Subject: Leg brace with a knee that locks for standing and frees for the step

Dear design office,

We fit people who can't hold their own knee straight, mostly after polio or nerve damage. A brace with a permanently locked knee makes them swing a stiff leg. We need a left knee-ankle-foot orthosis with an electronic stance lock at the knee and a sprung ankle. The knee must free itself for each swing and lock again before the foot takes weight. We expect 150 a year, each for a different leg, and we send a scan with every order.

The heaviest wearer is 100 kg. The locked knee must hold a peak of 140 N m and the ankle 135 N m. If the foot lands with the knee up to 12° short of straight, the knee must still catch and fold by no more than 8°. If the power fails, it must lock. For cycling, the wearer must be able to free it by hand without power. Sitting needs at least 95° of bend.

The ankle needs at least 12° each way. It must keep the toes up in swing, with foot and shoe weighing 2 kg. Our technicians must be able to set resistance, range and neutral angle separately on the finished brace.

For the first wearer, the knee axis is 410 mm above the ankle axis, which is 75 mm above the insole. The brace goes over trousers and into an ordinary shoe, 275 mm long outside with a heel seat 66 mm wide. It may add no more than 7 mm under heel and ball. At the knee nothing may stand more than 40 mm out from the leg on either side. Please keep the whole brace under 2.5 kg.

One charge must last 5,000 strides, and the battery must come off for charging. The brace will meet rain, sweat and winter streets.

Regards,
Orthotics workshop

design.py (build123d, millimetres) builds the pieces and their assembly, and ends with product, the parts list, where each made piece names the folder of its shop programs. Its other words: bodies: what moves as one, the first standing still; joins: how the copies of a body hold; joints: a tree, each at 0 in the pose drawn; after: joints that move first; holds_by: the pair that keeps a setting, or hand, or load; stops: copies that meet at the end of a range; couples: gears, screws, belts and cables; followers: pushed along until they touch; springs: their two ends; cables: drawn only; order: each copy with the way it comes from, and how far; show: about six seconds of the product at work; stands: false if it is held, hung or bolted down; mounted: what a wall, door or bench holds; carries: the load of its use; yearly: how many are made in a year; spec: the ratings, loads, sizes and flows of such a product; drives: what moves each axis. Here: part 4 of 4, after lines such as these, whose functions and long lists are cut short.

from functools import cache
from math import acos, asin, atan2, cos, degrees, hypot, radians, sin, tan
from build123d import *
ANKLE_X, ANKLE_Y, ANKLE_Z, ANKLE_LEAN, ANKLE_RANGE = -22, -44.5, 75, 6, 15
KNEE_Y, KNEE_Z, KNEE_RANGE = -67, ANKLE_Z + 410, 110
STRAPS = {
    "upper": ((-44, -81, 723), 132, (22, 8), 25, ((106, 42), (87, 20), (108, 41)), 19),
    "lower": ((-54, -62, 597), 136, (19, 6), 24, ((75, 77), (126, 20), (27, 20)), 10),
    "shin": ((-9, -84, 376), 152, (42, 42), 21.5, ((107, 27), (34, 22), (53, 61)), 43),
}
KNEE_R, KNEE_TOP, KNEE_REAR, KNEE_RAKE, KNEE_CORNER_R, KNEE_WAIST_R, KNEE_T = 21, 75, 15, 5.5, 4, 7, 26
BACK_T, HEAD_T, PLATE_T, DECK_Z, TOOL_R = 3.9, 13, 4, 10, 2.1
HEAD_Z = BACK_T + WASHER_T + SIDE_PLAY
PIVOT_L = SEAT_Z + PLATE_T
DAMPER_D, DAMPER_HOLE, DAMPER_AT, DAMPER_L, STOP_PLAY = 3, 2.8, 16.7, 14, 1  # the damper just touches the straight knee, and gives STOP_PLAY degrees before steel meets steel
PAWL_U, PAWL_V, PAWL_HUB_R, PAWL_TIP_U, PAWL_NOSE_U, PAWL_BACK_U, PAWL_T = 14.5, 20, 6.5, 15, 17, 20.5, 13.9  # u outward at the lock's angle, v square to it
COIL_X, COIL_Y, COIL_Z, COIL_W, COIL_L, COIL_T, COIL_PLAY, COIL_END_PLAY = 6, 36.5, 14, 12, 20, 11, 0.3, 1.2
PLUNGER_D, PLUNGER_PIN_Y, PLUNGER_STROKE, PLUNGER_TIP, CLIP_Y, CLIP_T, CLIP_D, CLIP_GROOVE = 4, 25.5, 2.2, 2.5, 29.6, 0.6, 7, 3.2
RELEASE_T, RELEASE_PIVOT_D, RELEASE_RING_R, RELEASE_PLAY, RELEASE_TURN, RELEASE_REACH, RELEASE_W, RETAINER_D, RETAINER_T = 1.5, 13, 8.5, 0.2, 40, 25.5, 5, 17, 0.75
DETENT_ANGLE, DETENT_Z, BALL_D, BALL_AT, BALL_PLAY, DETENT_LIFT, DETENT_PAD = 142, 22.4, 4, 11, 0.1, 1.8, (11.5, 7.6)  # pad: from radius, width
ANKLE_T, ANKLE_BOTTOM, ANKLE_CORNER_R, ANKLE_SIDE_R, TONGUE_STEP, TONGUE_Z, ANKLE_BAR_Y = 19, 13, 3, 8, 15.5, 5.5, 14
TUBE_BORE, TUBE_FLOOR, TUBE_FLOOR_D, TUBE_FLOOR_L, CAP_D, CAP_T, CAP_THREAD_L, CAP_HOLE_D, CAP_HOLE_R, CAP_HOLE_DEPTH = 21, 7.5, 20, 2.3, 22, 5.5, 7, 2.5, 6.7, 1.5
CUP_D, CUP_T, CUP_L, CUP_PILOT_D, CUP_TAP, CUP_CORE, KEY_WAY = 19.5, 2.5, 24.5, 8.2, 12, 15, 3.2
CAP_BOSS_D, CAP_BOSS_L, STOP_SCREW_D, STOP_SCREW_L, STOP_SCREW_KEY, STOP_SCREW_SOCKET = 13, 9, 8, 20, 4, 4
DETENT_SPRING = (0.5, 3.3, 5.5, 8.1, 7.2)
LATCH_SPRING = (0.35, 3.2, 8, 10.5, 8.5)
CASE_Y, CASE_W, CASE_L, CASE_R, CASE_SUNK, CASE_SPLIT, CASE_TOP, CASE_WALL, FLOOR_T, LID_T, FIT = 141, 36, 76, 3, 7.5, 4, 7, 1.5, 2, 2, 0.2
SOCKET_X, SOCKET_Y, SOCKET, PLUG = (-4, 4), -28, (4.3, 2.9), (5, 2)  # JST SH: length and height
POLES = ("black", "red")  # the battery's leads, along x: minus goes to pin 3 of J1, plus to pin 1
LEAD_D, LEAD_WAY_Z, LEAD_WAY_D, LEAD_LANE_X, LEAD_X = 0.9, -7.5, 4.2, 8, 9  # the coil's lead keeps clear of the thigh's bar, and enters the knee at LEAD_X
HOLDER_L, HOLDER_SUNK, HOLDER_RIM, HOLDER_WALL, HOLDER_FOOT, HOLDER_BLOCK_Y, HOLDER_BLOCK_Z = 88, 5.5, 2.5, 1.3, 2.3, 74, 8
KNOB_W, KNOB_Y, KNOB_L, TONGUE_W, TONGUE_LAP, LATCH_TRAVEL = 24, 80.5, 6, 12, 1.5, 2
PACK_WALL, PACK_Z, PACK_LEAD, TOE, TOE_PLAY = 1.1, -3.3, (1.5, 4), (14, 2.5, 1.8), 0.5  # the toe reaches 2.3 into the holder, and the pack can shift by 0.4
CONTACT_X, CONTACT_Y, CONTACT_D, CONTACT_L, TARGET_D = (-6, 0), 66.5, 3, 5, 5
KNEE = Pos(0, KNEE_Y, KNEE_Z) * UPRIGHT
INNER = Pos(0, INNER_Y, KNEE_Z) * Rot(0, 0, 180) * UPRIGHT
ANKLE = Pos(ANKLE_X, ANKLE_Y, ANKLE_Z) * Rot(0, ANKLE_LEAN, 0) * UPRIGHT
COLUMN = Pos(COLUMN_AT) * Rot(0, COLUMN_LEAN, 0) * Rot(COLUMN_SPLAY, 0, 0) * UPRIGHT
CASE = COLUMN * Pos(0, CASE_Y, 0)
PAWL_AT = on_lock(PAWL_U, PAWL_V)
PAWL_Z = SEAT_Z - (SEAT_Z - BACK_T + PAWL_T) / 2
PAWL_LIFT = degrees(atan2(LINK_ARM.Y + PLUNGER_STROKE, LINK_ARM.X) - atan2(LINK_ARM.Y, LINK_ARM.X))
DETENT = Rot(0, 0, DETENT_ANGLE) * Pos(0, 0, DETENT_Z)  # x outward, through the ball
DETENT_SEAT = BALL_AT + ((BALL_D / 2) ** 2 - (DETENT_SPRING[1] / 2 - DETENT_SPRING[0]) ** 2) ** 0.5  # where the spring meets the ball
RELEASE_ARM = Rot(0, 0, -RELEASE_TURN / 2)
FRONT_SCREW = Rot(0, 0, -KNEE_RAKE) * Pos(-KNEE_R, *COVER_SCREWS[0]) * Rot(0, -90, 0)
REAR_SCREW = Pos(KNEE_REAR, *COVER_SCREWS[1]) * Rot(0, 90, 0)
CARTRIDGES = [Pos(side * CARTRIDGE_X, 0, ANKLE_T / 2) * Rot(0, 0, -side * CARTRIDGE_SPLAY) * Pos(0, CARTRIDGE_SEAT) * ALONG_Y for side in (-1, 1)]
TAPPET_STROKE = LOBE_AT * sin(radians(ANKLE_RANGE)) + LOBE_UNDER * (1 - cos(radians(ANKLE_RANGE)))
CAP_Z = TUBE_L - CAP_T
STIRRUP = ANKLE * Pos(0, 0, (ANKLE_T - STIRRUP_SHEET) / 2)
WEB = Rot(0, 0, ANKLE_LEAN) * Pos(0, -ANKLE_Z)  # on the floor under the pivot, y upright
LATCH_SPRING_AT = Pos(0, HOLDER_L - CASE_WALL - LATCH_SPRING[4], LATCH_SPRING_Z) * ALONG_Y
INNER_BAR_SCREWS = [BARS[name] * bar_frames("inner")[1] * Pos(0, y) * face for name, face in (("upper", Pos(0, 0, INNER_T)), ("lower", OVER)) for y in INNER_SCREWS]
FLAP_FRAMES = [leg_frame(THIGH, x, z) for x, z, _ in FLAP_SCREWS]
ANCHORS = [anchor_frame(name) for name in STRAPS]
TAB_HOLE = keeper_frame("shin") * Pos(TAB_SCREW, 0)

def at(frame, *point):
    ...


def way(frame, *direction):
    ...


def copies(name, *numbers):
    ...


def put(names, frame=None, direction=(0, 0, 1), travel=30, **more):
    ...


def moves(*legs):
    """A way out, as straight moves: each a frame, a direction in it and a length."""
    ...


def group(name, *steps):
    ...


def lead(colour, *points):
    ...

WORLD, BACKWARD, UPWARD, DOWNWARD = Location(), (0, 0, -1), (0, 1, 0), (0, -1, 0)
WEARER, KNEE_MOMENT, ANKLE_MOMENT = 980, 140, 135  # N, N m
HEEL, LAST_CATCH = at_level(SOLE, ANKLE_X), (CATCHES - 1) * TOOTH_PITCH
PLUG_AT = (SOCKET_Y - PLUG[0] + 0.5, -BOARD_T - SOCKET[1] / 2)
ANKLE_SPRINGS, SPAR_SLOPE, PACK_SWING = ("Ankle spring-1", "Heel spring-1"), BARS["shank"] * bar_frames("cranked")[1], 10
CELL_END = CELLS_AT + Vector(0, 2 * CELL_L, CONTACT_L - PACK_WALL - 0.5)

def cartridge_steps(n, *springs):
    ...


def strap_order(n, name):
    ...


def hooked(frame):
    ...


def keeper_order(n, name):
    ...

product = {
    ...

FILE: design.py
    "joins": [
        *([a, b, "glue"] for a, b in (
            ("Stirrup-1", "Foot plate-1"), ("Flat bar-1", "Thigh shell-1"), ("Inner bar-1", "Thigh shell-1"), ("Cranked bar-1", "Shank shell-1"), ("Inner bar-2", "Shank shell-1"))),
        *([f"{name} pad-1", f"{name} shell-1", "glue"] for name in ("Thigh", "Shank")),  # they hang on self-adhesive hook tape and peel off for washing
        ["Spar cover-1", "Cranked bar-1", "glue"],  # with an elastic polyurethane, which also fills both seams
        ["Shin flap-1", "Shank shell-1", "glue"],  # along its outer edge only, so that it swings open; the inner edge tucks in loose
        ["Battery floor-1", "Battery case-1", "glue"], ["Cells-1", "Battery floor-1", "glue"], ["Latch bed-1", "Battery holder-1", "glue"], ["Release knob-1", "Release-1", "glue"], ["Vent-1", "Controller lid-1", "glue"],
        *([f"{part}-{n}", holder, "glue"] for part, holder in (("Contact pin", "Battery holder-1"), ("Contact stud", "Battery floor-1")) for n in (1, 2)),
        *([a, b, "press"] for a, b in (
            ("Ankle bush-1", "Stirrup-1"), ("Short bush-1", "Lower hinge-1"), ("Knee bush-1", "Knee head-1"), ("Damper-1", "Knee body-1"), ("Lift pin-1", "Pawl-1"), ("Link pin-1", "Plunger-1"),
            ("Dowel-1", "Cover plate-1"), ("Dowel-2", "Cover plate-1"), ("Cup pin-1", "Spring cup-1"), ("Cup pin-2", "Spring cup-2"), ("Cap plug-1", "Cartridge cap-1"), ("Cap plug-2", "Cartridge cap-2"))),
        # The knurled inserts are melted in, and the plugs are pushed home by hand and pull out again
        *([a, b, "press"] for a, b in (
            *((f"Strap insert-{n}", "Thigh shell-1" if n < 3 else "Shank shell-1") for n in (1, 2, 3)), ("Tab insert-1", "Shank shell-1"),
            *((copy, "Thigh shell-1") for copy in ("Bar insert-1", *copies("Inner bar insert", 1, 2), *copies("Spine insert", 1, 2))),
            *((copy, "Shank shell-1") for copy in (*copies("Bar insert", 2, 3), *copies("Inner bar insert", 3, 4))),
            *((f"Lid insert-{n}", "Controller case-1") for n in range(1, 5)), ("Plug-1", "Socket-1"), ("Battery plug-1", "Battery socket-1"))),
        *([part, "Board-1", "solder"] for part in (*copies("Switch", 1, 2, 3, 4), "Socket-1", "Battery socket-1")),
        ["E-clip-1", "Plunger-1", "snap"],
        *([f"Loop-{n}", holder, "linked"] for n, holder in enumerate(("Loop keeper-1", "Loop keeper-2", "Loop tab-1"), 1)),
    ],
    "joints": [
        {"name": "ankle", "type": "hinge", "on": "foot", "moves": "shank", "at": at(ANKLE, 0, 0, ANKLE_T / 2), "axis": [0, -1, 0], "range": [-ANKLE_RANGE, ANKLE_RANGE],
         "holds_by": ["Tappet-2", "Stirrup-1"]},
        *({"name": name, "type": "slide", "on": "shank", "moves": name, "at": at(ANKLE * place, 0, 0, 0), "axis": way(ANKLE * place, 0, 0, 1), "range": [0, round(TAPPET_STROKE, 2)]}
          for name, place in zip(("front tappet", "rear tappet"), CARTRIDGES)),
        {"name": "knee", "type": "hinge", "on": "shank", "moves": "thigh", "at": at(KNEE, 0, 0, HEAD_Z + HEAD_T / 2), "axis": [0, 1, 0], "range": [-STOP_PLAY, KNEE_RANGE], "after": {"plunger": PLUNGER_STROKE},
         "holds_by": ["Pawl-1", "Knee head-1"]},  # the pawl blocks bending at each of the four catches, and clicks over the teeth as the wearer straightens the knee
        {"name": "plunger", "type": "slide", "on": "thigh", "moves": "plunger", "at": at(KNEE, COIL_X, COIL_Y, COIL_Z), "axis": [0, 0, 1], "range": [0, PLUNGER_STROKE]},
        {"name": "pawl", "type": "hinge", "on": "thigh", "moves": "pawl", "at": at(KNEE, PAWL_AT.X, PAWL_AT.Y, PAWL_Z + PAWL_T / 2), "axis": [0, -1, 0], "range": [0, round(PAWL_LIFT, 1)]},
        # The release needs no current: its cam lifts pawl and plunger itself, and the knee is then free too
        {"name": "release", "type": "hinge", "on": "thigh", "moves": "release", "at": at(KNEE, 0, 0, PIVOT_L + RELEASE_T / 2), "axis": [0, -1, 0], "range": [0, RELEASE_TURN], "after": {"plunger": PLUNGER_STROKE},
         "holds_by": ["Detent ball-1", "Release-1"]},
        {"name": "detent", "type": "slide", "on": "thigh", "moves": "detent", "at": at(KNEE * DETENT, BALL_AT, 0, 0), "axis": way(KNEE * DETENT, 1, 0, 0), "range": [0, DETENT_LIFT + FIT]},
        {"name": "latch", "type": "slide", "on": "thigh", "moves": "latch", "at": at(COLUMN, 0, KNOB_Y, 0), "axis": way(COLUMN, *UPWARD), "range": [0, LATCH_TRAVEL]},
    ],
    "couples": [{"follows": "pawl", "drive": "plunger", "ratio": round(PAWL_LIFT / PLUNGER_STROKE, 2), "between": ["Pawl-1", "Link pin-1"]}],  # no teeth: the plunger's pin runs in the pawl's slot, and the ratio is its mean
    "followers": [{"joint": "front tappet", "between": ["Tappet-1", "Stirrup-1"], "toward": -1}, {"joint": "rear tappet", "between": ["Tappet-2", "Stirrup-1"], "toward": -1},
                  {"joint": "detent", "between": ["Detent ball-1", "Release-1"], "toward": -1}],
    "stops": [
        # The ankle stops when the tappet's cup meets its stop screw; that screw sets the range from 15 degrees down to 0, 2.9 to a turn
        {"joint": "ankle", "at": ANKLE_RANGE, "between": ["Tappet-1", "Stirrup-1"]}, {"joint": "ankle", "at": -ANKLE_RANGE, "between": ["Tappet-2", "Stirrup-1"]},
        *({"joint": name, "at": end, "between": [f"Spring cup-{n}", f"{piece}-{n}"]}
          for n, name in enumerate(("front tappet", "rear tappet"), 1) for end, piece in ((0, "Cartridge tube"), (round(TAPPET_STROKE, 2), "Stop screw"))),
        {"joint": "knee", "at": -STOP_PLAY, "between": ["Knee head-1", "Knee body-1"]}, {"joint": "knee", "at": KNEE_RANGE, "between": ["Knee head-1", "Knee body-1"]},
        {"joint": "plunger", "at": 0, "between": ["Pawl-1", "Knee head-1"]}, {"joint": "plunger", "at": PLUNGER_STROKE, "between": ["Plunger-1", "Solenoid-1"]},
        {"joint": "release", "at": 0, "between": ["Release-1", "Knee cover-1"]}, {"joint": "release", "at": RELEASE_TURN, "between": ["Release-1", "Knee cover-1"]},
        {"joint": "detent", "at": 0, "between": ["Detent ball-1", "Release-1"]}, {"joint": "detent", "at": DETENT_LIFT + FIT, "between": ["Detent ball-1", "Cover plate-1"]},
        {"joint": "latch", "at": 0, "between": ["Latch-1", "Battery holder-1"]}, {"joint": "latch", "at": LATCH_TRAVEL, "between": ["Latch-1", "Battery holder-1"]},
    ],
    "springs": [
        *({"copy": copy, "from": ["shank", at(ANKLE * place, 0, 0, CAP_Z)], "to": [name, at(ANKLE * place, 0, 0, TUBE_FLOOR + CUP_T)]}
          for copy, name, place in zip(ANKLE_SPRINGS, ("front tappet", "rear tappet"), CARTRIDGES)),
        {"copy": "Inner spring-1", "from": ["shank", at(ANKLE * CARTRIDGES[0], 0, 0, CAP_Z - CAP_BOSS_L)], "to": ["front tappet", at(ANKLE * CARTRIDGES[0], 0, 0, TUBE_FLOOR + CUP_T)]},
        {"copy": "Detent spring-1", "from": ["thigh", at(KNEE * DETENT, DETENT_SEAT + DETENT_SPRING[4], 0, 0)], "to": ["detent", at(KNEE * DETENT, DETENT_SEAT, 0, 0)]},
        {"copy": "Lock spring-1", "from": ["thigh", at(KNEE, COIL_X, COIL_Y, COIL_Z)], "to": ["plunger", at(KNEE, COIL_X, CLIP_Y + CLIP_T, COIL_Z)]},
        {"copy": "Latch spring-1", "from": ["thigh", at(COLUMN * LATCH_SPRING_AT, 0, 0, LATCH_SPRING[4])], "to": ["latch", at(COLUMN * LATCH_SPRING_AT, 0, 0, 0)]},
    ],
    # The wearer moves knee and ankle; the solenoid that lifts the pawl is the only actuator.
    "drives": [{"joint": "plunger", "by": ["Solenoid-1", "Plunger-1"], "rated": 0.8, "peak": 3, "speed": 60}],  # newtons with the plunger out, and nearly home; its spring asks 0.26 to 0.54
    # Rails: 4.8 V from the cells, 0.7 A at most, by the studs, the contact pins and the battery lead to the three-way socket J1 and fuse F1; 3.3 V from regulator U3, 7 mA in walking and 0.1 mA at rest, until U2 wakes U1.
    # Solenoid (7.5 ohm): transistor Q1 with flyback diode D1, the two-way socket J2, the coil lead down the spine. Without current the spring drops the pawl into the next tooth.
    # U1 gives the coil 0.64 A for 50 ms, then holds the seated plunger by chopping at 65 %: 0.40 A and 1.35 N, or 0.37 A and 1.1 N from a spent pack of 4.4 V, against 0.64 N of spring and weight.
    # That is 0.045 mAh a stride, 240 of the pack's 400 mAh with the logic for 5,000 strides; the buzzer warns at 4.4 V. The pack is charged off the brace.
    # Gyroscope and accelerometer U2, four switches and the buzzer (through Q2) sit on the board, on pins of controller U1. There is no stop button: U1's watchdog cuts the coil.
    # Both leads lie in the spine and cross no joint; a bead of silicone at the case's slot and at the knee cover's notch takes their strain; it is not drawn
    "cables": [
        *(lead(colour, (COLUMN, (x, CELL_END.Y, CELL_END.Z), UPWARD), (COLUMN, (x, CONTACT_Y - CONTACT_D / 2, CELL_END.Z), UPWARD)) for colour, x in zip(POLES, CONTACT_X)),
        *(lead(colour, (COLUMN, (x, CONTACT_Y + CONTACT_D / 2, LEAD_WAY_Z), UPWARD), (COLUMN, (x, HOLDER_L, LEAD_WAY_Z), UPWARD),
               (CASE, (SOCKET_X[0] + side, -CASE_L / 2, PLUG_AT[1]), UPWARD), (CASE, (SOCKET_X[0] + side, *PLUG_AT), UPWARD)) for colour, x, side in zip(POLES, CONTACT_X, (-1, 1))),
        *(lead(colour, (CASE, (SOCKET_X[1] + side, *PLUG_AT), DOWNWARD), (CASE, (SOCKET_X[1] + side, -CASE_L / 2, PLUG_AT[1]), DOWNWARD), (COLUMN, (SOCKET_X[1] + side, HOLDER_L, LEAD_WAY_Z), DOWNWARD),
               (COLUMN, (LEAD_LANE_X + side, CONTACT_Y, LEAD_WAY_Z), DOWNWARD), (COLUMN, (LEAD_LANE_X + side, 6, LEAD_WAY_Z), DOWNWARD),
               (KNEE, (LEAD_X + side, KNEE_TOP - 1, DECK_Z + 1.5), DOWNWARD), (KNEE, (LEAD_X + side, COIL_Y + COIL_L, DECK_Z + 1.5), DOWNWARD))
          for colour, side in (("yellow", -0.5), ("blue", 0.5))),
    ],
    # Pivots, cartridges, lobes and the detent are greased, the locking faces stay dry. Every thread in metal takes medium threadlocker; tappets, caps and stop screws a nylon patch, so that they can be set again.
    "order": [
        # Foot and ankle
        put("Foot plate-1"),
        group("stirrup", put("Stirrup-1"), put("Ankle bush-1", ANKLE, travel=10), put("Thrust washer-1", ANKLE, BACKWARD, 10), put("Thrust washer-2", ANKLE, travel=10)),
        put("@stirrup", STIRRUP * WEB * Rot(30, 0, 0)), put(copies("Stirrup screw", 1, 2, 3), STIRRUP, BACKWARD, 12), put("Ankle body-1", ANKLE, UPWARD),
        put("Bearing nut-1", ANKLE, BACKWARD, 25), put("Pivot screw-1", ANKLE, travel=15),
        *cartridge_steps(1, "Ankle spring-1", "Inner spring-1"), *cartridge_steps(2, "Heel spring-1"),
        # Shank
        group("shank", put("Shank shell-1"),
              put(copies("Bar insert", 2, 3), SPAR_SLOPE, BACKWARD, 20), put(copies("Inner bar insert", 3, 4), INNER_BAR_SCREWS[2], travel=15),
              put("Cranked bar-1", path=moves((SPAR_SLOPE, BACKWARD, 55), (WORLD, (-1, 0, 0), 90))), put(copies("Spar washer", 1, 2), SPAR_SLOPE, BACKWARD, 15), put(copies("Spar screw", 1, 2), SPAR_SLOPE, BACKWARD, 15),
              put("Spar cover-1", path=moves((SPAR_SLOPE, BACKWARD, 45), (WORLD, (-1, 0, 0), 90))),
              put("Strap insert-3", ANCHORS[2], travel=10), put("Tab insert-1", TAB_HOLE, travel=10),
              put("Shank pad-1", WORLD, (-1, 0, 1), 150), put("Shin flap-1", WORLD, travel=140),
              group("tab", put("Loop-3"), put("Loop tab-1", path=hooked(TAB_HOLE))), put("@tab", TAB_HOLE), put("Tab screw-1", TAB_HOLE, travel=15)),
        put("@shank", ANKLE, UPWARD, 90), put(copies("Bar screw", 5, 6), ANKLE, travel=15),
        # Knee lock
        group("head", put("Knee head-1"), put("Knee bush-1", KNEE, travel=15)),
        group("pawl", put("Pawl-1"), put("Lift pin-1", KNEE, travel=10)),
        group("lock", put(["Solenoid-1", "Plunger-1"]), put("Lock spring-1", KNEE, DOWNWARD, 20), put("E-clip-1", KNEE, (-1, 0, 0), 10), put("@pawl", KNEE, DOWNWARD, 20), put("Link pin-1", KNEE, travel=8)),
        group("plate", put("Cover plate-1"), put(copies("Dowel", 1, 2), KNEE, BACKWARD, 10)),
        group("knee", put("Knee body-1"), put(["Knee nut-1", "Pawl nut-1"], KNEE, BACKWARD, 25), put("Damper-1", KNEE, travel=15), put("Sliding washer-1", KNEE, travel=20), put("@head", KNEE, travel=20),
              put("Sliding washer-2", KNEE, travel=10), put("@lock", KNEE, travel=20), put(copies("Solenoid screw", 1, 2), KNEE, BACKWARD, 15), put("@plate", KNEE, travel=15), put("Pawl screw-1", KNEE, travel=15),
              group("release", put("Release-1"), put("Release knob-1", KNEE * RELEASE_ARM, (1, 0, 0), 8)), put("@release", KNEE, travel=10),
              put("Knee screw-1", KNEE, travel=15), put("Detent ball-1", path=moves((KNEE * DETENT, (1, 0, 0), DETENT_LIFT), (KNEE, (0, 0, 1), 8))), put("Detent spring-1", KNEE, travel=8)),
        put("@knee", KNEE, UPWARD, 50), put(copies("Bar screw", 3, 4), KNEE, travel=15),
        # Thigh
        group("thigh", put("Thigh shell-1"),
              put("Bar insert-1", KNEE, BACKWARD, 20), put(copies("Inner bar insert", 1, 2), INNER_BAR_SCREWS[0], travel=15),
              put("Flat bar-1", path=moves((KNEE, BACKWARD, 30), (KNEE, DOWNWARD, 160))), put("Thigh bar screw-1", KNEE, BACKWARD, 20),
              put(copies("Spine insert", 1, 2), COLUMN, travel=20), *(put(f"Strap insert-{n}", ANCHORS[n - 1], travel=10) for n in (1, 2)),
              *keeper_order(1, "upper"), *keeper_order(2, "lower"),
              put("Thigh pad-1", WORLD, (-0.2, 0, 1), 260), put("Thigh flap-1", WORLD, travel=310),
              *(step for n, screw in enumerate(("Long flap screw-1", "Flap screw-1", "Flap screw-2")) for step in (put(f"Sleeve nut-{n + 1}", FLAP_FRAMES[n], BACKWARD, 10), put(screw, FLAP_FRAMES[n], travel=15)))),
        put("@thigh", KNEE, BACKWARD, 40), put(copies("Bar screw", 1, 2), KNEE, travel=20),
        # Inner hinge: it is bedded last, with its bars on; until the resin has set, an M6 rod through both bearing nuts, in place of their screws, holds the two pivots in line
        group("lower hinge", put("Lower hinge-1"), put("Short bush-1", INNER, travel=10)),
        group("hinge", put("Upper hinge-1"), put("Short nut-1", INNER, BACKWARD, 15), put("Sliding washer-3", INNER, travel=15), put("@lower hinge", INNER, travel=15), put("Sliding washer-4", INNER, travel=10), put("Pivot screw-2", INNER, travel=15),
              put("Inner bar-1", INNER, UPWARD), put("Inner bar-2", INNER, DOWNWARD), put(copies("Bar screw", 7, 8, 9, 10), INNER, travel=15)),
        put("@hinge", INNER, travel=40), *(put(f"Inner bar screw-{n}", place, travel=12) for n, place in enumerate(INNER_BAR_SCREWS, 1)),
        # Electrics and covers
        group("latch", put("Latch-1"), put("Latch spring-1", COLUMN, UPWARD, 12)),
        group("holder", put("Battery holder-1"), put(copies("Contact pin", 1, 2), COLUMN, BACKWARD, 10), put("@latch", COLUMN, BACKWARD, 20), put("Latch bed-1", COLUMN, BACKWARD, 15)),
        put("@holder", COLUMN), put(copies("Holder screw", 1, 2), COLUMN, travel=20),
        group("case", put("Controller case-1"), put(copies("Lid insert", 1, 2, 3, 4), COLUMN, travel=12)), put("@case", COLUMN), put(copies("Spine screw", 1, 2), COLUMN, travel=20),
        group("board", put("Board-1"), put(copies("Switch", 1, 2, 3, 4), COLUMN, travel=8), put(["Socket-1", "Battery socket-1"], COLUMN, BACKWARD, 8), put(["Plug-1", "Battery plug-1"], COLUMN, DOWNWARD, 12)),
        group("lid", put("Controller lid-1"), put(["Vent-1", "Lid gasket-1"], COLUMN, BACKWARD, 10)),
        put("@board", COLUMN), put([*copies("Key", 1, 2), *copies("Service key", 1, 2)], COLUMN, travel=12), put("@lid", COLUMN, travel=15), put(copies("Lid screw", 1, 2, 3, 4), COLUMN, travel=15),
        put("Knee cover-1", KNEE), put("Cover screw-1", KNEE * FRONT_SCREW, travel=8), put("Cover screw-2", KNEE * REAR_SCREW, travel=8),
        group("floor", put("Battery floor-1"), put(copies("Contact stud", 1, 2), COLUMN, BACKWARD, 8), put("Cells-1", COLUMN, travel=10)),
        group("battery", put("Battery case-1"), put("@floor", COLUMN, BACKWARD, 20)),
        # The pack hooks its toe in and swings home; its lead-in pushes the latch aside
        put("@battery", turn={"at": at(COLUMN, 0, HOLDER_FOOT, HOLDER_RIM), "axis": way(COLUMN, 1, 0, 0), "angle": PACK_SWING},
            path=moves((COLUMN * Rot(PACK_SWING, 0, 0), UPWARD, TOE[1]), (COLUMN, (0, 0, 1), 20)), aside={"Latch-1": moves((COLUMN, UPWARD, LATCH_TRAVEL))[0]}),
        *strap_order(1, "Upper"), *strap_order(2, "Lower"), *strap_order(3, "Shin"),
    ],
    "show": [{"move": {"ankle": ankle, "knee": knee, "plunger": PLUNGER_STROKE * pulled}, "seconds": seconds} for ankle, knee, pulled, seconds in (
        (-10, 0, 0, 0.6), (14, 0, 0, 1), (14, 0, 1, 0.2), (4, 60, 1, 0.6), (0, 0, 1, 0.6), (0, 0, 0, 0.2), (0, 0, 1, 0.2), (10, 100, 1, 1.2),
        (5, LAST_CATCH, 1, 0.8), (5, LAST_CATCH, 0, 0.3), (5, LAST_CATCH, 1, 0.3), (0, 0, 1, 0.3), (0, 0, 0, 0.2))],
    "stands": False, "mounted": ["Foot plate-1"],  # nothing bolts it down: it is worn, and the wearer's foot holds the plate on the shoe's sole
    # The leg itself bears the wearer's 100 kg down to the plate; the brace takes the moments, here the ankle's from the shin strap
    "carries": [{"on": ["Foot plate-1"], "newtons": WEARER, "at": [ANKLE_X, *(round(v, 1) for v in (HEEL[0], HEEL[2] + HEEL[4]))]},
                {"on": ["Strap insert-3", "Tab insert-1"], "newtons": round(1000 * ANKLE_MOMENT / (STRAPS["shin"][0][2] - ANKLE_Z)), "way": [-1, 0, 0]}],
    "spec": {"grams": 2300, "volts": 4.8, "loads": [{"joint": "knee", "newton_metres": KNEE_MOMENT}, {"joint": "ankle", "newton_metres": ANKLE_MOMENT}]},
}
